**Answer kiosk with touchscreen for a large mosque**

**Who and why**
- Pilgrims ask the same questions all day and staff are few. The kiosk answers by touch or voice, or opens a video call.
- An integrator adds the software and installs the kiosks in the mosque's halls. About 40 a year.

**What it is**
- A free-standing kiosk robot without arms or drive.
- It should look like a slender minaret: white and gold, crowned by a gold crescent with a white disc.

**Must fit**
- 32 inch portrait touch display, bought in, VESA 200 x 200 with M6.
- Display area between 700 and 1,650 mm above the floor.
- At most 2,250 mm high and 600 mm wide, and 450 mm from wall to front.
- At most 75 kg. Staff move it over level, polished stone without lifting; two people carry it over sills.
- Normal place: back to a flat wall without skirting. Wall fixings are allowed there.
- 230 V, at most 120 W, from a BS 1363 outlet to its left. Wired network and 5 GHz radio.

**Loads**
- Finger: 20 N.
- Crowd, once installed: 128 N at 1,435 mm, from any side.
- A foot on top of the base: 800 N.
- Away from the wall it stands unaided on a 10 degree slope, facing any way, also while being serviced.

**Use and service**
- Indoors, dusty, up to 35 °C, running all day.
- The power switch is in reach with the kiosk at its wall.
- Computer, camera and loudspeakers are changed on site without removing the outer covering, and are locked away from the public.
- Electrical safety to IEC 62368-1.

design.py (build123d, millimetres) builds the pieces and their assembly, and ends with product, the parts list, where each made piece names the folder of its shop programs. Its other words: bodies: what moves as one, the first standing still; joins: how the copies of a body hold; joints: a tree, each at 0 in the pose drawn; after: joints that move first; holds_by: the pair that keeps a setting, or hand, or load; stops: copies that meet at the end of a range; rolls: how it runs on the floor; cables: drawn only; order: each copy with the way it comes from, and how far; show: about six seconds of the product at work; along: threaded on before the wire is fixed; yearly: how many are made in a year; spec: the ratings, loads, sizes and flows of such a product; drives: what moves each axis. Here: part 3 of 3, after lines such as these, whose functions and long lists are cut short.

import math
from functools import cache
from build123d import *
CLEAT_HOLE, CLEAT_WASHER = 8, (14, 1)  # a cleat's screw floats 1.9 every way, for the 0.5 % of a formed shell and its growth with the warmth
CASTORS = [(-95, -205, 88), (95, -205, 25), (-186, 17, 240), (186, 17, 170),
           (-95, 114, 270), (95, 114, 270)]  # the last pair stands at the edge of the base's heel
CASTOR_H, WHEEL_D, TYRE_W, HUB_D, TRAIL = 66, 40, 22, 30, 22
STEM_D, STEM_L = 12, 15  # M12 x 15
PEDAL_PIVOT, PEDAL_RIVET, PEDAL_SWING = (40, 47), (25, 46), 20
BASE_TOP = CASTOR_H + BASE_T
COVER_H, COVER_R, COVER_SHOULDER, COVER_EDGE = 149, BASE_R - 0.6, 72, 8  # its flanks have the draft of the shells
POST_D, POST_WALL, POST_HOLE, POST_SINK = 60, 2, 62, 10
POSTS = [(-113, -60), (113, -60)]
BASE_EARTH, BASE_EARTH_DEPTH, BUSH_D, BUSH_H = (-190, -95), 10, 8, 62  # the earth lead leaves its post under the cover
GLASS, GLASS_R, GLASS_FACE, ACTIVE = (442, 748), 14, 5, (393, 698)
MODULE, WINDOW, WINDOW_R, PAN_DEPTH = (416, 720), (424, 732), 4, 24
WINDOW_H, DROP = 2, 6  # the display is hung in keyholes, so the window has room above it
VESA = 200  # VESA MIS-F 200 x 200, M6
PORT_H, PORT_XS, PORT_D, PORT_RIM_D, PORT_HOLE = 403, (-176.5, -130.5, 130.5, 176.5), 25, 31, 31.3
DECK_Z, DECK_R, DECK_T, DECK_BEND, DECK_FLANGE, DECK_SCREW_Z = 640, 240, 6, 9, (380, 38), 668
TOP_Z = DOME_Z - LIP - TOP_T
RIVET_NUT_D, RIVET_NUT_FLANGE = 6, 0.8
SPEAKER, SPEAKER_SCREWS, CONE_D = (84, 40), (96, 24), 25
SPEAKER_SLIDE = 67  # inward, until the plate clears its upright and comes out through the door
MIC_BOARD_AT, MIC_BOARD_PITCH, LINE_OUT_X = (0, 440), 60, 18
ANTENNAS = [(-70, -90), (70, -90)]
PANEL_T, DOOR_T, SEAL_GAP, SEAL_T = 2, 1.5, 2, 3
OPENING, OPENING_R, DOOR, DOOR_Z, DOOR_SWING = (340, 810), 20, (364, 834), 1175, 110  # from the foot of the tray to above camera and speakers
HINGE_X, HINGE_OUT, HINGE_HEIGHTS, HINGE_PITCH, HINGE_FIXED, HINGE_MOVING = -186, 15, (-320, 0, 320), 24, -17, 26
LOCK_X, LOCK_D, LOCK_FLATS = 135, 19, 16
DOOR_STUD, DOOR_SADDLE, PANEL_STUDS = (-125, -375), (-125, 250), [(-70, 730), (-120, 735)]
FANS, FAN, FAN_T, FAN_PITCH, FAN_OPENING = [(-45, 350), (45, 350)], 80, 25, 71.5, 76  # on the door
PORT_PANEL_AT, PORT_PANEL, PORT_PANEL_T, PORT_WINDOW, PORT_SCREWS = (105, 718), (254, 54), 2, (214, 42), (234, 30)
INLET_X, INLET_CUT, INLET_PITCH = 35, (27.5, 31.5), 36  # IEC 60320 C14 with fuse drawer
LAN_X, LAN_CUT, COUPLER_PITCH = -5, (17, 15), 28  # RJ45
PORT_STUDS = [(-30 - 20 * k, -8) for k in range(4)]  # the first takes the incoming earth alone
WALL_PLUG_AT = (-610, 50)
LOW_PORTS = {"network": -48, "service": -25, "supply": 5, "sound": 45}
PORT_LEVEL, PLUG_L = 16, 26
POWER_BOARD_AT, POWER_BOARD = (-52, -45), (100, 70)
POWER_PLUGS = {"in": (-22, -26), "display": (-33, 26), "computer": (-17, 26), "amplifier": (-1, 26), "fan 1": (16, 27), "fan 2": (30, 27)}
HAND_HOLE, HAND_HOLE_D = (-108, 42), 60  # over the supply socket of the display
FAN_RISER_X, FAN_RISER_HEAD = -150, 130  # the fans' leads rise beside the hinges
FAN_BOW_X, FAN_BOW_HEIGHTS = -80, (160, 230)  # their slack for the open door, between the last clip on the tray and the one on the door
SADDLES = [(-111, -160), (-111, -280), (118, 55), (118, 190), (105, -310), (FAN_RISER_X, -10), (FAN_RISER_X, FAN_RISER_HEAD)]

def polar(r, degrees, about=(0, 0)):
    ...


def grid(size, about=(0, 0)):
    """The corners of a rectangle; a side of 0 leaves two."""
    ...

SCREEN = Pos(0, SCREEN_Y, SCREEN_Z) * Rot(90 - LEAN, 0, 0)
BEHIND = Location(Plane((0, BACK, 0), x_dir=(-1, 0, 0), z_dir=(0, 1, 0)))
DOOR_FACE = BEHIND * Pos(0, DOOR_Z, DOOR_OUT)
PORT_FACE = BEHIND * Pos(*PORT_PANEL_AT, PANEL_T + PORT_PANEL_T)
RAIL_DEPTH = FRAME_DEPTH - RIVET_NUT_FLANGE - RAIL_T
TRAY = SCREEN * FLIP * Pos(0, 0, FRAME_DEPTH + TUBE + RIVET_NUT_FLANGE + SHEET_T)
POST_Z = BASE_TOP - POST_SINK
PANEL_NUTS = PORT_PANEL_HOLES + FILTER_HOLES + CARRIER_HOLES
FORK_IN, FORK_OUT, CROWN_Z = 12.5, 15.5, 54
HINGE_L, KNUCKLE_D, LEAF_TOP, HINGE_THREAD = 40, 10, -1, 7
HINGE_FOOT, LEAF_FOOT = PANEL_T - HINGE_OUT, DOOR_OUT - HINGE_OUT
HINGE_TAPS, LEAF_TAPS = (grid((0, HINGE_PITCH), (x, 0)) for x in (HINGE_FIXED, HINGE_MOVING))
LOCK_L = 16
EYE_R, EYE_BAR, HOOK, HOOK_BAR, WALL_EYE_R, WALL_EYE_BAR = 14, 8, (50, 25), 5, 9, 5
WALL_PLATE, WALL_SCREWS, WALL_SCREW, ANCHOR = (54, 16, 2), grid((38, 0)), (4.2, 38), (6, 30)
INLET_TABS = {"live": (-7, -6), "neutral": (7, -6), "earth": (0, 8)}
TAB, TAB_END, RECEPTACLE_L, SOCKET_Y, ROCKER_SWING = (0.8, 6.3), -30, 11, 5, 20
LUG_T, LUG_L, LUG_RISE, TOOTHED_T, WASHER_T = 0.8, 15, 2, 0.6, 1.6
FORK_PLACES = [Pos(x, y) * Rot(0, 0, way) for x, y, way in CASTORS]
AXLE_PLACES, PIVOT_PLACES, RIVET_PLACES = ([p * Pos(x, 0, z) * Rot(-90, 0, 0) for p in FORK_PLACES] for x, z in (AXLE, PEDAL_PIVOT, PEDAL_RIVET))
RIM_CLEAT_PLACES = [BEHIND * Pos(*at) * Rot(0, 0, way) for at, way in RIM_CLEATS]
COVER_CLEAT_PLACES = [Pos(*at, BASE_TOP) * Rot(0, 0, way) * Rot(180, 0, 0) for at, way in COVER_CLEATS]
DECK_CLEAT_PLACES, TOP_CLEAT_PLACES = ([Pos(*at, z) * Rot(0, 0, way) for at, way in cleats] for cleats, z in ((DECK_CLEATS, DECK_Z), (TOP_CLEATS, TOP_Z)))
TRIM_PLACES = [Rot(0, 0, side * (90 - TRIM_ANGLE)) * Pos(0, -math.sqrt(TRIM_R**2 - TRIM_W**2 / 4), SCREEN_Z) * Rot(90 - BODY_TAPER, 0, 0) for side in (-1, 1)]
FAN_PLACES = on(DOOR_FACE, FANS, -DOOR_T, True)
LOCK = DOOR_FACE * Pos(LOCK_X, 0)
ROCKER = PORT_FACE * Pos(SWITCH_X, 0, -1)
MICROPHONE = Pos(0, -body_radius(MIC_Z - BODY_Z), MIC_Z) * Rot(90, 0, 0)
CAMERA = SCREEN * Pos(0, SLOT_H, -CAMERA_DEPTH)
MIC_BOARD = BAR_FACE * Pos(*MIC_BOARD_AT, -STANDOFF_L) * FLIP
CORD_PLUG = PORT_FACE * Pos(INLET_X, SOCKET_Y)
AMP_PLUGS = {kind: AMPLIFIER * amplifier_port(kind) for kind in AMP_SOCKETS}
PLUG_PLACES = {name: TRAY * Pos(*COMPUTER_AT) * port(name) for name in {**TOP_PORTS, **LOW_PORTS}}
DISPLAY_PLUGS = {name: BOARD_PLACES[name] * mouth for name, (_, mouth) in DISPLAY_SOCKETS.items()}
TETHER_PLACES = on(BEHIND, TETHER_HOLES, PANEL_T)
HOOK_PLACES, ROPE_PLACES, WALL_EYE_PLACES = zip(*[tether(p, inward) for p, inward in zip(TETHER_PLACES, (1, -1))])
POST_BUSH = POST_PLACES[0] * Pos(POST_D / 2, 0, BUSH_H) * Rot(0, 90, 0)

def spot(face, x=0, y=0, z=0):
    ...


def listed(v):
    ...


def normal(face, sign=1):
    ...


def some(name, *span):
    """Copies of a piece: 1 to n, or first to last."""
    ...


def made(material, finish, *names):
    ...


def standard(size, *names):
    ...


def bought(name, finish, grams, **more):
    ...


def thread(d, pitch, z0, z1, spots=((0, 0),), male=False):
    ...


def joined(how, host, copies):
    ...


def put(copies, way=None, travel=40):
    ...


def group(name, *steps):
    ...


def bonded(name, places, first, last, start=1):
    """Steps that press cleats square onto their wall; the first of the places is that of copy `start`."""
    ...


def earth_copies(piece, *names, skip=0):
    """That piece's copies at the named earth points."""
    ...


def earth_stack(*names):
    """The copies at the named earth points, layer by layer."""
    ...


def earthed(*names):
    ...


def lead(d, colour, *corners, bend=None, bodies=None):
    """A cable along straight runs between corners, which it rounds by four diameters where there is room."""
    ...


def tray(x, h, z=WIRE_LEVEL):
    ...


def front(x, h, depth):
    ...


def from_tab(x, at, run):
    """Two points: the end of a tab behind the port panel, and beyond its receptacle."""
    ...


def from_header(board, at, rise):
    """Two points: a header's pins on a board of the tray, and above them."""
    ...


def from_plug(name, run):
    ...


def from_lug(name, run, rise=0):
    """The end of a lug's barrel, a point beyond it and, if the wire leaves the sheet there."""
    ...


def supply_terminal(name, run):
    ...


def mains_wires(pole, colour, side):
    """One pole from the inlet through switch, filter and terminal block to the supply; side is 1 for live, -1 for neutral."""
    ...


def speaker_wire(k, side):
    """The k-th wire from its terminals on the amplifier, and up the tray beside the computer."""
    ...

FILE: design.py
def fan_lead(k):
    """From the power board up the tray, in a slack bow across the hinges, and along the door to the k-th fan."""
    (x, h), side = FANS[k], 4 * k - 2
    riser_x, door_x, foot = FAN_RISER_X - side, DOOR_SADDLE[0] - side, POWER_BOARD_AT[1] - 5 * k
    on_tray = [*from_header(POWER_BOARD_AT, POWER_PLUGS[f"fan {k + 1}"], 28), tray(POWER_BOARD_AT[0] + POWER_PLUGS[f"fan {k + 1}"][0], foot, 28),
               tray(riser_x, foot, 16), tray(riser_x, FAN_RISER_HEAD + 25, 12), *[tray(FAN_BOW_X - side, rise, 44 + side) for rise in FAN_BOW_HEIGHTS]]
    on_door = [spot(DOOR_FACE, u, v, -DOOR_T - FAN_T / 2) for u, v in ((door_x, DOOR_SADDLE[1] - 25), (door_x, h - 70 + side), (x, h - 70 + side), (x, h - FAN / 2 + 0.2))]
    return lead(2.4, "yellow", *on_tray, *on_door, bodies=["frame"] * len(on_tray) + ["door"] * len(on_door))


UP, DOWN, FRONT, REAR = (0, 0, 1), (0, 0, -1), (0, -1, 0), (0, 1, 0)
AHEAD, ABACK, RISING = normal(SCREEN), normal(TRAY), normal(PLUG_PLACES["video"])
WHITE, BLACK, GREEN = "#e9e6e3 paint", "black plastic", "#1f6b3a plastic"
CASTOR = "low heavy-duty swivel castor 40 x 22 mm, trail 22 mm, with M12 stem and thread lock, pedal brake, ball races and polyurethane tyre, 120 kg"
DISPLAY = "32 inch capacitive touch display, 1920 x 1080, 400 cd/m2, 12 V 45 W, VESA 200"
CAMERA_UNIT = "binocular USB camera module 1080p with two fill lamps, 5 V 1.5 W"
FAN_UNIT = "brushless motor fan 80 x 25, 12 V 1.8 W, 2500 rpm, ball bearings, Hall sensor"

HINGE_UNIT = "cabinet hinge 40 mm with 110 degree stop and fixed pin, screwed from behind"
LOCK_UNIT = "quarter-turn cam lock 19 mm with key"
TETHER_UNIT = "anti-tip kit: eye bolt M6, screw-lock snap hook 50 x 5, wire rope 3 x 100, wall eye plate with two screws and nylon anchors 6 x 30, 70 kg"
CLEAT_SCREW = "pan head screw for plastics 4.2 x {} with captive washer 14"
BUFFER_UNIT = "wall buffer 30 x 100: rubber head on a hollow steel stem, with stud M6 x 18"
SUPPLY_UNIT = "enclosed power supply 100-240 V to 12 V 150 W with terminal cover"
SWITCH_UNIT = "two-pole snap-in rocker switch 250 V 16 A"
DISPLAY_COPIES = [f"{n}-1" for n in ("Touch screen", "Display bezel", "LCD panel", "Display pan", "Backlight driver", "Timing board", "Video board", "Touch controller")]
FOUR, WHEELS = range(1, 5), range(1, len(CASTORS) + 1)
TETHER_PIECES = ("Tether eye", "Tether hook", "Tether rope", "Wall eye")
ROLL_WAY = 235  # away from the wall, toward the outlet
# Each fork swings round until its wheel trails
ALIGNED = {f"swivel {k}": (ROLL_WAY - way) % 360 - 180 for k, (_, _, way) in zip(WHEELS, CASTORS)}
CORD_START = spot(CORD_PLUG, 0, -43, 14)

product = {
    "name": "Minaret answer kiosk robot with touch screen",
    "yearly": 40,
    "pieces": {
        **made("mild steel S235", "dark grey paint", "Base plate", "Ballast plate"),
        **made("mild steel S235", WHITE, "Post", "Post flange", "Gusset", "Post cap"),
        **made("ABS", WHITE, "Base cover"),
        **made("ABS V0", WHITE, "Bowl", "Body shell", "Dome"),
        **made("ABS", "white plastic", "Rim cleat", "Deck cleat", "Top cleat", "Port rim", "Tread plate"),
        **made("brass C260", "brass", "Base band", "Bowl band", "Dome band", "Side frame"),
        **made("stainless steel 304", "black paint", "Port mesh"),
        **made("acrylic", "#8f7a30 plastic", "Crescent"),
        **made("acrylic", "white plastic", "Medallion"),
        **made("acrylic", "clear", "Finial carrier"),
        **made("PA12", BLACK, "Camera mask"),
        **made("aluminium 6061-T6", WHITE, "Rear panel", "Service door", "Door stiffener"),
        **made("aluminium 6061-T6", "aluminium", "Upright"),
        **made("aluminium 5052-H32", "aluminium", "Deck", "Top plate", "Cross rail", "Equipment tray", "Sensor bar", "Speaker plate", "Port panel"),
        **made("foam", "black foam", "Glass gasket", "Speaker gasket", "Door seal", "Air filter"),
        **made("PA12", "white plastic", "Filter frame"),
        **made("FR4", GREEN, "Power board"),
        "Castor stem": bought(CASTOR, "zinc steel", 45, material="steel", threads=thread(STEM_D, 1.75, CASTOR_H, CASTOR_H + STEM_L, male=True)),
        "Castor fork": bought(CASTOR, "black paint", 120, material="steel"),
        "Castor axle": bought(CASTOR, "chrome", 11, material="steel"),
        "Castor rivet": bought(CASTOR, "chrome", 4, material="steel"),
        "Wheel hub": bought(CASTOR, "light grey plastic", 24),
        "Tyre": bought(CASTOR, "#2c2c2e plastic", 14),
        "Brake pedal": bought(CASTOR, "black paint", 18, material="steel"),
        "Touch screen": bought(DISPLAY, "#2b3f63 paint", 2100, material="glass"),
        "Display bezel": bought(DISPLAY, "black paint", 980, material="aluminium"),
        "LCD panel": bought(DISPLAY, "white plastic", 2200),
        "Display pan": bought(DISPLAY, "zinc steel", 2300, threads=thread(6, 1, -RAIL_DEPTH, -RAIL_DEPTH + 13, grid((VESA, VESA)))),
        "Backlight driver": bought(DISPLAY, "#c98a2b plastic", 160),
        "Timing board": bought(DISPLAY, GREEN, 35),
        "Video board": bought(DISPLAY, GREEN, 70),
        "Touch controller": bought(DISPLAY, GREEN, 12),
        "Camera": bought(CAMERA_UNIT, BLACK, 18),
        "Camera lamp": bought(CAMERA_UNIT, "white plastic", 0.1),
        "Microphone": bought("electret microphone 4 mm in a rubber boot", "black rubber", 1),
        "Microphone board": bought("USB microphone board with echo cancelling and line output, 5 V 0.5 W", GREEN, 10),
        "Amplifier board": bought("class D stereo amplifier module, 12 V 18 W, 2 x 8 W into 8 ohm, with DC socket, 3.5 mm jack and screw terminals", GREEN, 45),
        "Speaker": bought("boxed loudspeaker with two drivers, 8 ohm 10 W", BLACK, 85),
        "Antenna": bought("2.4 and 5 GHz antenna with bulkhead thread", BLACK, 14, threads=thread(6, 0.75, 0, -9, male=True)),
        "Computer": bought("fanless computer, 8 GB, with 5 GHz radio, 12 V 36 W", "dark grey paint", 850, material="aluminium"),
        "Power supply": bought(SUPPLY_UNIT, "aluminium", 460),
        "Supply terminals": bought(SUPPLY_UNIT, BLACK, 20),
        "Line filter": bought("mains surge and noise filter 250 V 3 A in a moulded case", BLACK, 70),
        "Terminal block": bought("covered terminal block, two poles, 250 V 16 A", "light grey plastic", 25),
        "Mains inlet": bought("IEC 60320 C14 inlet with fuse T2A and a notch for a latching plug, 250 V", BLACK, 18),
        "Cord plug": bought("IEC 60320 C13 angled latching plug of the mains cord, 250 V 10 A", BLACK, 35),
        "Wall plug": bought("BS 1363 plug of the mains cord, 250 V, fused 3 A", BLACK, 50),
        "Main switch": bought(SWITCH_UNIT, BLACK, 12, material="PA6"),
        "Switch rocker": bought(SWITCH_UNIT, "#c0281e plastic", 2),
        "Network socket": bought("RJ45 panel socket", BLACK, 14, threads=thread(3, 0.5, 0, -11, grid((0, COUPLER_PITCH)))),
        "USB plug": bought("USB-A plug of a lead", BLACK, 6),
        "HDMI plug": bought("HDMI plug of a lead", BLACK, 8),
        "Network plug": bought("RJ45 plug of a lead", "blue plastic", 4),
        "DC plug": bought("5.5 mm DC plug of a lead, 5 A", BLACK, 5),
        "Audio plug": bought("3.5 mm stereo plug of a lead", BLACK, 3),
        "Fan frame": bought(FAN_UNIT, BLACK, 55),
        "Fan rotor": bought(FAN_UNIT, "dark grey plastic", 25),
        "Hinge body": bought(HINGE_UNIT, "chrome", 55, material="zinc", threads=thread(4, 0.7, HINGE_FOOT, HINGE_FOOT + HINGE_THREAD, HINGE_TAPS)),
        "Hinge leaf": bought(HINGE_UNIT, "chrome", 50, material="zinc", threads=thread(4, 0.7, LEAF_FOOT, LEAF_FOOT + HINGE_THREAD, LEAF_TAPS)),
        "Lock body": bought(LOCK_UNIT, "chrome", 22, material="zinc", threads=thread(LOCK_D, 1, 0, -LOCK_L, male=True)),
        "Lock plug": bought(LOCK_UNIT, "chrome", 14, material="zinc", threads=thread(4, 0.7, -LOCK_L - 2.1, -LOCK_L + 10)),
        "Lock nut": bought("cam lock nut M19 x 1", "zinc steel", 4, material="steel", threads=thread(LOCK_D, 1, 0, 3)),
        "Lock cam": bought("cranked cam 47 mm for a cam lock", "zinc steel", 16, material="steel"),
        "Cam screw": bought("flange head screw M4 x 10", "zinc steel", 2, material="steel", threads=thread(4, 0.7, 0, -10, male=True)),
        "Tether eye": bought(TETHER_UNIT, "zinc steel", 50, material="steel", threads=thread(6, 1, 0, -13, male=True)),
        "Tether hook": bought(TETHER_UNIT, "zinc steel", 18, material="steel"),
        "Tether rope": bought(TETHER_UNIT, "zinc steel", 9, material="steel"),
        "Wall eye": bought(TETHER_UNIT, "zinc steel", 17, material="steel"),
        "Wall screw": bought(TETHER_UNIT, "zinc steel", 4, material="steel", threads=thread(WALL_SCREW[0], 1.9, 0, -WALL_SCREW[1], male=True)),
        "Wall anchor": bought(TETHER_UNIT, "light grey plastic", 0.5, material="PA6", threads=thread(WALL_SCREW[0], 1.9, 0, -ANCHOR[1])),
        "Wall buffer": bought(BUFFER_UNIT, "black rubber", 25, material="rubber"),
        "Buffer stud": bought(BUFFER_UNIT, "zinc steel", 60, material="steel", threads=thread(6, 1, 0, -18, male=True)),
        "Deck screw": bought("socket cap screw M6 x 20 with captive washer", "zinc steel", 8, material="steel", threads=thread(6, 1, 0, WASHER_T - 20, male=True)),
        **{name: bought(CLEAT_SCREW.format(length), "zinc steel", grams, material="steel", threads=thread(4.2, -1.9, 0, CLEAT_WASHER[1] - length, male=True))
           for name, length, grams in (("Shell screw", 19, 4), ("Bowl screw", 19, 4), ("Cover screw", 38, 6))},
        "Bar spacer": bought("self-clinching spacer 7.1 x 8, plain bore 5.1", "zinc steel", 1.2, material="steel"),
        "Rivet nut": bought("blind rivet nut M4", "zinc steel", 1.5, material="steel", threads=thread(4, 0.7, RIVET_NUT_FLANGE, -10)),
        "Post plug": bought("ribbed plug for tube 60 x 2", BLACK, 12, material="LDPE"),
        "Finial sleeve": bought("spacer sleeve 6 x 4.2 x 6", "zinc steel", 0.6, material="steel"),
        "Tray grommet": bought("open grommet 60 x 54 for 1.5 mm sheet", "black rubber", 5, material="rubber"),
        "Cable saddle": bought("self-adhesive cable clip 20 mm", "white plastic", 2),
        "Tab receptacle": bought("fully insulated receptacle 6.3 x 0.8", "#c0281e plastic", 1),
        "Earth washer": bought("DIN 6798 A serrated lock washer M4, tinned", "tin", 0.1, material="steel"),
        "Post bush": bought("snap bush 8 x 5.5", BLACK, 0.3, material="PA6"),
        "Earth lug": bought("tinned copper ring terminal M4", "tin", 1, material="copper"),
        **standard("ISO7380 M3x6", "Speaker screw", "Board screw", "Ear screw"),
        **standard("ISO7380 M3x10", "Socket screw"),
        **standard("ISO7380 M4x8", "Computer screw", "Earth screw", "Panel screw", "Filter screw", "Port panel screw", "Hinge screw", "Leaf screw", "Speaker plate screw"),
        **standard("ISO7380 M4x12", "Rail screw", "Tray screw", "Finial screw"),
        **standard("ISO7380 M4x20", "Bar screw"),
        **standard("ISO7380 M4x35", "Fan screw"),
        **standard("ISO4762 M6x12", "Display screw"),
        **standard("ISO4762 M8x20", "Flange screw"),
        **standard("ISO4762 M10x60", "Ballast screw"),
        **standard("TAPPING 2.9x9.5", "Camera screw"),
        **standard("ISO10511 M3", "Inlet nut"),
        **standard("ISO10511 M4", "Fan nut", "Earth nut"),
        **standard("ISO4035 M6x0.75", "Antenna nut"),
        **standard("CLINCH M3", "Speaker nut", "Ear nut"),
        **standard("CLINCH M4", "Bar nut", "Computer nut", "Top nut", "Panel nut"),
        **standard("CLINCH M6", "Tether nut"),
        **standard("STANDOFF M3x10", "Standoff"),
        **standard("STUD M4x12", "Earth stud"),
    },
    "bodies": {
        "frame": ["Base plate-1"],
        **{f"fork {k}": [f"Castor fork-{k}", f"Castor axle-{k}", f"Castor rivet-{k}", f"Castor rivet-{k + len(WHEELS)}"] for k in WHEELS},
        **{f"wheel {k}": [f"Wheel hub-{k}", f"Tyre-{k}"] for k in WHEELS},
        **{f"pedal {k}": [f"Brake pedal-{k}"] for k in WHEELS},
        "door": ["Service door-1", "Door stiffener-1", "Door seal-1", *some("Hinge leaf", 3), *some("Leaf screw", 6),
                 "Lock body-1", "Lock nut-1", *earth_copies("Earth stud", "door"), *sum(earth_stack("door"), []),
                 *some("Fan frame", 2), *some("Fan screw", 8), *some("Fan nut", 8), f"Cable saddle-{len(SADDLES) + 1}"],
        "cam": ["Lock plug-1", "Lock cam-1", "Cam screw-1"],
        "rocker": ["Switch rocker-1"],
        **{f"rotor {k}": [f"Fan rotor-{k}"] for k in (1, 2)},
    },
    "joins": [
        # Fillet welds: MIG on the steel posts, TIG on the aluminium frame, and in short stitches on the door
        *[j for k in (1, 2) for j in joined("weld", f"Post-{k}", [f"Post flange-{k}", f"Post cap-{k}", *some("Gusset", 2 * k - 1, 2 * k)])],
        *[j for k in (1, 2) for j in joined("weld", f"Post flange-{k}", some("Gusset", 2 * k - 1, 2 * k))],
        *[j for k in (1, 2) for j in joined("weld", f"Upright-{k}", ["Deck-1", "Top plate-1"])],
        ["Door stiffener-1", "Service door-1", "weld"],
        *[j for k in (1, 2) for j in joined("crimp", f"Upright-{k}", some("Rivet nut", 14)[k - 1::2])],
        *joined("press", "Top plate-1", [*some("Top nut", 4), *some("Tether nut", 4)]),
        *joined("press", "Rear panel-1", [*some("Panel nut", len(PANEL_NUTS)), *earth_copies("Earth stud", "panel", "to door")]),
        *joined("press", "Service door-1", earth_copies("Earth stud", "door")),
        *joined("press", "Port panel-1", some("Earth stud", len(PORT_STUDS))),
        *joined("press", "Equipment tray-1", [*some("Ear nut", 6), *some("Computer nut", 4), *some("Standoff", 8), *earth_copies("Earth stud", "tray", "to supply")]),
        *joined("press", "Sensor bar-1", [*some("Bar nut", 4), *some("Bar spacer", 4), *some("Standoff", 9, 10)]),
        *[j for k in (1, 2) for j in joined("press", f"Speaker plate-{k}", some("Speaker nut", 4 * k - 3, 4 * k))],
        # The post plugs hold by their ribs and the bush by its barbs
        *[[f"Post plug-{k}", f"Post-{k}", "press"] for k in (1, 2)],
        ["Post bush-1", "Post-1", "press"],
        # Plugs and receptacles are pushed on by hand, and hold by their contact springs and latches
        *joined("press", "Computer-1", [*some("USB plug", 3), "HDMI plug-1", "Network plug-1", "DC plug-1"]),
        ["HDMI plug-2", "Video board-1", "press"],
        ["USB plug-4", "Touch controller-1", "press"],
        ["DC plug-2", "Backlight driver-1", "press"],
        *joined("press", "Amplifier board-1", ["DC plug-3", "Audio plug-1"]),
        *joined("press", "Mains inlet-1", ["Cord plug-1", *some("Tab receptacle", 3)]),
        *joined("press", "Main switch-1", some("Tab receptacle", 4, 7)),
        *joined("press", "Line filter-1", some("Tab receptacle", 8, 11)),
        ["Main switch-1", "Port panel-1", "snap"],
        *[[f"{a}-{k}", f"{b}-{k}", "linked"] for k in (1, 2) for a, b in zip(TETHER_PIECES, TETHER_PIECES[1:])],
        # Plastics and meshes are bonded with methacrylate, the side frames and the microphone with elastic MS polymer.
        # Under the side frames, spacer beads keep that glue 0.8 thick, so that the shell can grow under the brass; they are drawn touching
        # Cleats are bonded and filleted on the bench, in a jig that sets them from the shell's trimmed rim; the shells then go on dry, on 2 mm shims at their seams.
        # Bands, foams and clips are not glued wet but hold by acrylic tape
        *joined("glue", "Body shell-1", [*some("Rim cleat", 8), *some("Top cleat", 2), *some("Side frame", 2), *some("Port rim", 4), "Camera mask-1", "Microphone-1", "Glass gasket-1"]),
        *joined("glue", "Bowl-1", [*some("Rim cleat", 9, 12), *some("Deck cleat", 3), "Bowl band-1"]),
        *joined("glue", "Dome-1", [*some("Rim cleat", 13, 16), "Dome band-1"]),
        *joined("glue", "Base cover-1", [*some("Rim cleat", 17, 20), "Tread plate-1"]),
        ["Base band-1", "Base plate-1", "glue"],
        *[[f"Port mesh-{k}", f"Port rim-{k}", "glue"] for k in FOUR],
        *[[f"Speaker gasket-{k}", f"Speaker-{(k + 1) // 2}", "glue"] for k in FOUR],
        *joined("glue", "Finial carrier-1", ["Crescent-1", "Medallion-1"]),
        *joined("glue", "Equipment tray-1", some("Cable saddle", len(SADDLES))),
        *joined("glue", "Service door-1", ["Door seal-1", f"Cable saddle-{len(SADDLES) + 1}"]),
    ],
    # The ball races of castors and fans, and the springs that hold pedal, lock and rocker, lie inside their bought units
    "joints": [
        *[{"name": f"swivel {k}", "type": "hinge", "on": "frame", "moves": f"fork {k}", "at": listed(spot(p, z=CROWN_Z + 2)), "axis": list(UP)}
          for k, p in zip(WHEELS, FORK_PLACES)],
        *[{"name": f"wheel {k}", "type": "hinge", "on": f"fork {k}", "moves": f"wheel {k}", "at": listed(p.position), "axis": normal(p)}
          for k, p in zip(WHEELS, AXLE_PLACES)],
        *[{"name": f"brake {k}", "type": "hinge", "on": f"fork {k}", "moves": f"pedal {k}", "at": listed(p.position), "axis": normal(p),
           "range": [0, PEDAL_SWING], "holds_by": [f"Brake pedal-{k}", f"Castor fork-{k}"]} for k, p in zip(WHEELS, PIVOT_PLACES)],
        {"name": "door", "type": "hinge", "on": "frame", "moves": "door", "at": listed(spot(BEHIND, HINGE_X, DOOR_Z, HINGE_OUT)), "axis": list(DOWN),
         "range": [0, DOOR_SWING], "after": {"lock": 90}},
        {"name": "lock", "type": "hinge", "on": "door", "moves": "cam", "at": listed(LOCK.position), "axis": list(FRONT),
         "range": [0, 90], "holds_by": ["Lock plug-1", "Lock body-1"]},
        {"name": "switch", "type": "hinge", "on": "frame", "moves": "rocker", "at": listed(ROCKER.position), "axis": [-1, 0, 0],
         "range": [-ROCKER_SWING, 0], "holds_by": ["Switch rocker-1", "Main switch-1"]},
        *[{"name": f"fan {k}", "type": "hinge", "on": "door", "moves": f"rotor {k}", "at": listed(spot(p, z=10)), "axis": list(REAR)}
          for k, p in zip((1, 2), FAN_PLACES)],
    ],
    "stops": [
        *[{"joint": f"brake {k}", "at": PEDAL_SWING, "between": [f"Brake pedal-{k}", f"Tyre-{k}"]} for k in WHEELS],
        {"joint": "door", "at": DOOR_SWING, "between": ["Hinge leaf-1", "Hinge body-1"]},
    ],
    "drives": [{"joint": f"fan {k}", "by": [f"Fan frame-{k}", f"Fan rotor-{k}"], "rated": 0.003, "peak": 0.005, "speed": 15000} for k in (1, 2)],
    "rolls": {"along": listed((*polar(1, ROLL_WAY), 0)), "wheels": [[f"wheel {k}", f"Tyre-{k}"] for k in WHEELS]},
    # Mains, 230 V 120 W: cord, inlet with fuse, two-pole main switch (the only stop), line filter, terminal block, power supply.
    # Earth: inlet to the first stud of the port panel, which holds nothing else. Three more studs there bond the tray (and from it the supply),
    #   the deck (and from it the base plate) and the rear panel (and from it the door). No two leads share a stud or screw.
    # 12 V, 8.6 A of 12.5: supply to the power board, whose fused branches feed display (3.8 A), computer (3 A),
    #   the class D amplifier module with its two speakers (1.5 A) and, through the thermostat's transistor, both fans (0.3 A).
    # 5 V from the computer's USB: touch controller, camera, microphone board with its microphone. A free USB socket, for service, lies behind the lock.
    # Signals of the computer: HDMI to the video board, network to its socket, two antennas.
    # Sound goes by USB to the microphone board, which cancels its echo, and from that board's line output to the amplifier.
    "cables": [
        lead(6, "black", CORD_START, CORD_START - (0, 0, 28), (-250, 50, 608), (-300, 50, 510), (-445, 50, 285), (-530, 50, 150),
             (-545, 50, 11), (WALL_PLUG_AT[0] + 23, WALL_PLUG_AT[1], 11), bend=120),
        *mains_wires("live", "brown", 1),
        *mains_wires("neutral", "blue", -1),
        *[lead(2.4, "#9bb82a", *corners) for corners in (
            [*from_tab(INLET_X, INLET_TABS["earth"], 14), *from_lug("inlet", 10, 50)[::-1]],
            [*from_lug("to tray", 10, 45), *from_lug("tray", 20)[::-1]],
            [*from_lug("to deck", 10, 45), *from_lug("deck", 20, 30)[::-1]],
            [*from_lug("to panel", 10, 28), *from_lug("panel", 20, 26)[::-1]],
            [*from_lug("to supply", 65), *supply_terminal("earth", 30)[::-1]],
            [*from_lug("to base", 22), *[(x, POSTS[0][1], DECK_Z + 45) for x in (-75, POSTS[0][0])], spot(POST_BUSH, z=-POST_D / 2),
             (BASE_EARTH[0], POSTS[0][1], POST_Z + BUSH_H), *from_lug("base", 20)[::-1]],
        )],
        lead(2.4, "#9bb82a", *from_lug("to door", 22), spot(BEHIND, -155, 790, -45), spot(BEHIND, -70, 785, -42), *from_lug("door", 30)[::-1],
             bodies=["frame"] * 3 + ["door"] * 3),
        *[lead(2.8, colour, *supply_terminal(pole, 21.5 - 4 * side), *from_header(POWER_BOARD_AT, polar(2 * side, 0, POWER_PLUGS["in"]), 36)[::-1])
          for pole, colour, side in (("plus", "red", 1), ("minus", "black", -1))],
        lead(4.5, "red", *from_header(POWER_BOARD_AT, POWER_PLUGS["display"], 38), tray(*HAND_HOLE, 38), spot(DISPLAY_PLUGS["backlight"], z=PLUG_L)),
        lead(4, "red", *from_header(POWER_BOARD_AT, POWER_PLUGS["computer"], 36), tray(-5, 15, 30), *from_plug("supply", 22)[::-1]),
        lead(3, "red", *from_header(POWER_BOARD_AT, POWER_PLUGS["amplifier"], 46), tray(-30, 45, 46), spot(AMP_PLUGS["DC"], y=-28, z=PLUG_L + 30),
             *[spot(AMP_PLUGS["DC"], z=PLUG_L + s) for s in (30, 0)]),
        lead(3, "black", *[spot(MIC_BOARD, LINE_OUT_X, y, 4) for y in (-12, -60)], *[spot(AMP_PLUGS["Audio"], z=PLUG_L + s) for s in (245, 0)]),
        *[fan_lead(k) for k in (0, 1)],
        *[lead(2.4, "white", *speaker_wire(k, side), front(x, 345, 45), front(x, 366, 28), front(x, PORT_H - SPEAKER[1] / 2, 28))
          for k, side, x in ((0, "left", 122), (1, "right", -122))],
        lead(6, "black", *from_plug("video", 34), front(14, 300, 33), spot(DISPLAY_PLUGS["video"], z=PLUG_L)),
        lead(3.5, "black", *from_plug("touch", 45), front(100, 290, 78), front(100, 245, 72), front(100, 245, 33), spot(DISPLAY_PLUGS["touch"], z=PLUG_L)),
        lead(3.5, "black", *from_plug("camera", 60), front(0, 345, 31), front(0, 364, 31), *[spot(CAMERA, 0, y, -2.5) for y in (-10, 2)]),
        lead(3.5, "black", *from_plug("microphone", 60), spot(MIC_BOARD, 0, -60, 4), spot(MIC_BOARD, 0, -12, 4)),
        lead(1.5, "black", spot(MICROPHONE, z=-15), spot(MICROPHONE, z=-70), (0, -130, TOP_Z - 12), spot(MIC_BOARD, 0, 42, 4), spot(MIC_BOARD, 0, 12, 4)),
        *[lead(1.8, "black", (x, y, TOP_Z - 7), (x, y, TOP_Z - 22), (x, -22, TOP_Z - 22), *[spot(PLUG_PLACES[f"antenna {k}"], z=z) for z in (60, 9)])
          for k, (x, y) in zip((2, 1), ANTENNAS)],
        lead(5, "blue", *from_plug("network", 25), tray(LOW_PORTS["network"], 0, 12), tray(-116, 0, 6), tray(-116, -375, 6),
             *[spot(PORT_FACE, LAN_X, 0, -PORT_PANEL_T - s) for s in (72, 30)]),
        # Inside the display: supply and video between its boards, flat cables to the panel and the glass, the backlight's lead
        lead(3, "red", front(50, 54, 33), front(50, 160, 33), front(-105, 235, 33), front(-105, 270, 33)),
        lead(3, "grey", front(-70, 270, 31.6), front(-70, 54, 31.6)),
        *[lead(0.5, "white", front(-94, h, 30.6), front(-180, h, 30.6), front(-192, h, PAN_DEPTH)) for h in (-26, 26)],
        lead(0.5, "orange", front(100, 332, 30.6), front(100, 340, 30.6), front(100, 348, PAN_DEPTH)),
        lead(2, "white", front(70, -34, 32.6), front(70, -210, 32.6), front(70, -230, PAN_DEPTH)),
    ],
    "order": [
        *[group(f"post {k}", put(f"Post-{k}"), put(f"Post flange-{k}", DOWN), put(some("Gusset", 2 * k - 1, 2 * k), UP, 600), put(f"Post cap-{k}", UP),
                put(f"Post plug-{k}", DOWN)) for k in (1, 2)],
        group("cover", put("Base cover-1"), put("Tread plate-1", DOWN, 150), *bonded("Rim cleat", COVER_CLEAT_PLACES, 17, 20, start=17)),
        group("base", put("Base plate-1"),
              *[put([f"{n}-{k}" for n in ("Castor stem", "Castor fork", "Castor axle", "Castor rivet", "Wheel hub", "Tyre", "Brake pedal")] + [f"Castor rivet-{k + len(WHEELS)}"], DOWN) for k in WHEELS],
              put("Ballast plate-1", DOWN), put(some("Ballast screw", 2), DOWN, 70),
              put("@post 1", UP), put("@post 2", UP), put(some("Flange screw", 8), UP), put("Post bush-1", (-1, 0, 0), 10),
              *earthed("base"), put("@cover", UP, 600), put(some("Cover screw", 4), DOWN), put("Base band-1", FRONT, 300)),
        put("@base"),
        group("frame", put("Deck-1"), put(some("Upright", 2), RISING), put("Top plate-1", RISING),
              put(some("Rivet nut", 6), ABACK), put(some("Rivet nut", 7, 14), AHEAD), put([*some("Top nut", 4), *some("Tether nut", 4)], FRONT, 10),
              put(some("Antenna", 2), UP), put(some("Antenna nut", 2), DOWN, 15), *earthed("deck", "to base")),
        group("bowl", put("Bowl-1"), *bonded("Rim cleat", RIM_CLEAT_PLACES, 9, 12), *bonded("Deck cleat", DECK_CLEAT_PLACES, 1, 3), put("Bowl band-1", FRONT, 300)),
        group("column", put("@frame"), put("@bowl", FRONT, 320), put(some("Bowl screw", 3), UP, 80)),
        put("@column", UP, 200),
        put(some("Deck screw", 8), UP, 200),
        put(some("Cross rail", 2), AHEAD),
        put(some("Rail screw", 4), AHEAD),
        group("bar", put("Sensor bar-1"), put([*some("Bar nut", 4), *some("Bar spacer", 4), *some("Standoff", 9, 10)], AHEAD),
              put("Microphone board-1", ABACK), put(some("Board screw", 9, 10), ABACK)),
        put("@bar", AHEAD),
        put(some("Bar screw", 4), AHEAD),
        group("tray", put("Equipment tray-1"), put([*some("Ear nut", 6), *some("Computer nut", 4), *some("Standoff", 8), *earth_copies("Earth stud", "tray", "to supply")], AHEAD),
              put(["Tray grommet-1", *some("Cable saddle", len(SADDLES))], ABACK),
              put(["Power supply-1", "Supply terminals-1", "Line filter-1", "Terminal block-1", "Computer-1", "Power board-1", "Amplifier board-1"], ABACK),
              put([*some("Ear screw", 6), *some("Computer screw", 4), *some("Board screw", 8)], ABACK),
              *earthed("tray", "to supply"),
              put(some("Tab receptacle", 8, 9), (1, 0, 0), 10), put(some("Tab receptacle", 10, 11), (-1, 0, 0), 10),
              put(["USB plug-1", "USB plug-3", "HDMI plug-1", "DC plug-3", "Audio plug-1"], RISING, 15), put(["Network plug-1", "DC plug-1"], normal(PLUG_PLACES["supply"]), 15)),
        put("@tray", ABACK, 60),
        put(some("Tray screw", 6), ABACK),
        group("shell", put("Body shell-1"), *bonded("Rim cleat", RIM_CLEAT_PLACES, 1, 8), *bonded("Top cleat", TOP_CLEAT_PLACES, 1, 2),
              put(some("Port rim", 4), ABACK), put(some("Port mesh", 4), AHEAD), put("Camera mask-1", ABACK),
              put("Glass gasket-1", AHEAD), put("Microphone-1", REAR), *[put(f"Side frame-{k}", normal(p)) for k, p in zip((1, 2), TRIM_PLACES)]),
        put("@shell", FRONT, 320),
        put(some("Shell screw", 17, 18), UP),
        put("USB plug-2", RISING, 15),
        # The display goes in with its screws started and drops into the keyholes; they are tightened through the tray
        group("display", put(DISPLAY_COPIES), put(some("Display screw", 4), ABACK)),
        {"put": ["@display"], "path": [listed(Vector(RISING) * DROP), listed(Vector(AHEAD) * 220)]},
        *[put(copy, normal(DISPLAY_PLUGS[name]), 15) for copy, name in (("HDMI plug-2", "video"), ("USB plug-4", "touch"), ("DC plug-2", "backlight"))],
        # Camera and speakers go in from behind, the way they are changed through the door
        put(["Camera-1", *some("Camera lamp", 2)], ABACK, 120),
        put(some("Camera screw", 2), ABACK, 120),
        *[group(f"speaker {k}", put(f"Speaker plate-{k}"), put(some("Speaker nut", 4 * k - 3, 4 * k), ABACK), put(f"Speaker-{k}", AHEAD),
                put(some("Speaker screw", 4 * k - 3, 4 * k), AHEAD), put(some("Speaker gasket", 2 * k - 1, 2 * k), AHEAD)) for k in (1, 2)],
        *[{"put": [f"@speaker {k}"], "path": [listed(Vector(ABACK) * 1.5), [inward * SPEAKER_SLIDE, 0, 0], listed(Vector(ABACK) * 120)]} for k, inward in ((1, 1), (2, -1))],
        put(some("Speaker plate screw", 4), ABACK, 100),
        group("dome", put("Dome-1"), *bonded("Rim cleat", RIM_CLEAT_PLACES, 13, 16), put("Dome band-1", FRONT, 260)),
        put("@dome", UP, 130),
        group("ports", put("Port panel-1"), put(some("Earth stud", len(PORT_STUDS)), REAR), put("Mains inlet-1", REAR), put(["Main switch-1", "Switch rocker-1"], REAR),
              put("Network socket-1", FRONT), put(some("Socket screw", 4), REAR), put(some("Inlet nut", 2), FRONT),
              *earthed("inlet", "to tray", "to deck", "to panel"), put(some("Tab receptacle", 7), FRONT)),
        group("door", put("Service door-1"), put("Door stiffener-1", FRONT), put(earth_copies("Earth stud", "door"), REAR), put("Door seal-1", FRONT),
              *earthed("door"), put(["Lock body-1", "Lock plug-1"], REAR), put("Lock nut-1", FRONT), put(f"Cable saddle-{len(SADDLES) + 1}", FRONT),
              *[put([f"Fan frame-{k}", f"Fan rotor-{k}"], FRONT) for k in (1, 2)], put(some("Fan screw", 8), REAR), put(some("Fan nut", 8), FRONT),
              *[put([f"Hinge body-{k}", f"Hinge leaf-{k}"], REAR) for k in (1, 2, 3)], put(some("Leaf screw", 6), FRONT)),
        group("back", put("Rear panel-1"), put(some("Panel nut", len(PANEL_NUTS)), FRONT), put(earth_copies("Earth stud", "panel", "to door"), REAR), *earthed("panel", "to door"),
              put("@ports", REAR), put(some("Port panel screw", 4), REAR), put("Air filter-1", REAR), put("Filter frame-1", REAR), put(some("Filter screw", 2), REAR),
              put("@door", REAR), put(some("Hinge screw", 6), FRONT), put("Lock cam-1", FRONT), put("Cam screw-1", FRONT)),
        put("@back", REAR, 60),
        put(some("Panel screw", 8), REAR),
        put(some("Shell screw", 16), REAR),
        *[put([f"Wall buffer-{k}", f"Buffer stud-{k}"], REAR) for k in FOUR],
        *[put([*(f"{n}-{k}" for n in TETHER_PIECES), *some("Wall screw", 2 * k - 1, 2 * k), *some("Wall anchor", 2 * k - 1, 2 * k)], REAR) for k in (1, 2)],
        group("finial", put("Finial carrier-1"), put(["Crescent-1", "Medallion-1"], FRONT)),
        put("@finial", REAR),
        put(some("Finial sleeve", 2), REAR),
        put(some("Finial screw", 2), REAR),
        put("Cord plug-1", REAR),
        put("Wall plug-1", UP),
    ],
    "show": [
        {"move": ALIGNED, "seconds": 0.8},
        {"move": {"roll": 300}, "seconds": 1.5},
        {"move": {f"brake {k}": PEDAL_SWING for k in WHEELS}, "seconds": 0.5},
        {"light": True, "move": {"switch": -ROCKER_SWING}, "seconds": 0.5},
        {"move": {"fan 1": 1440, "fan 2": 1440}, "seconds": 1.2, "steady": True},
        {"move": {"lock": 90}, "seconds": 0.5},
        {"move": {"door": DOOR_SWING}, "seconds": 1.2},
    ],
    # It stands by itself on its six castors. In a crowded place its buffers go to a wall, and both tethers are hooked, for without them a crowd's pull would tip it; they come off for service and moves.
    "spec": {"grams": 57000, "volts": 230, "watts": 120, "mates": [["Display pan-1", "VESA 200"]],
             "loads": [*[{"on": "Touch screen-1", "newtons": push, "way": list(REAR), "at": listed(spot(SCREEN, 0, 300, GLASS_FACE - 1))} for push in (20, 128)],
                       *[{"on": f"Tether eye-{k}", "newtons": 85, "way": listed((wall.position - p.position).normalized()), "at": listed(spot(p, z=2 * EYE_R))}
                         for k, p, wall in zip((1, 2), TETHER_PLACES, WALL_EYE_PLACES)],
                       {"on": "Base cover-1", "newtons": 800, "way": list(DOWN), "at": [0, -90, BASE_TOP + COVER_H]}]},
}
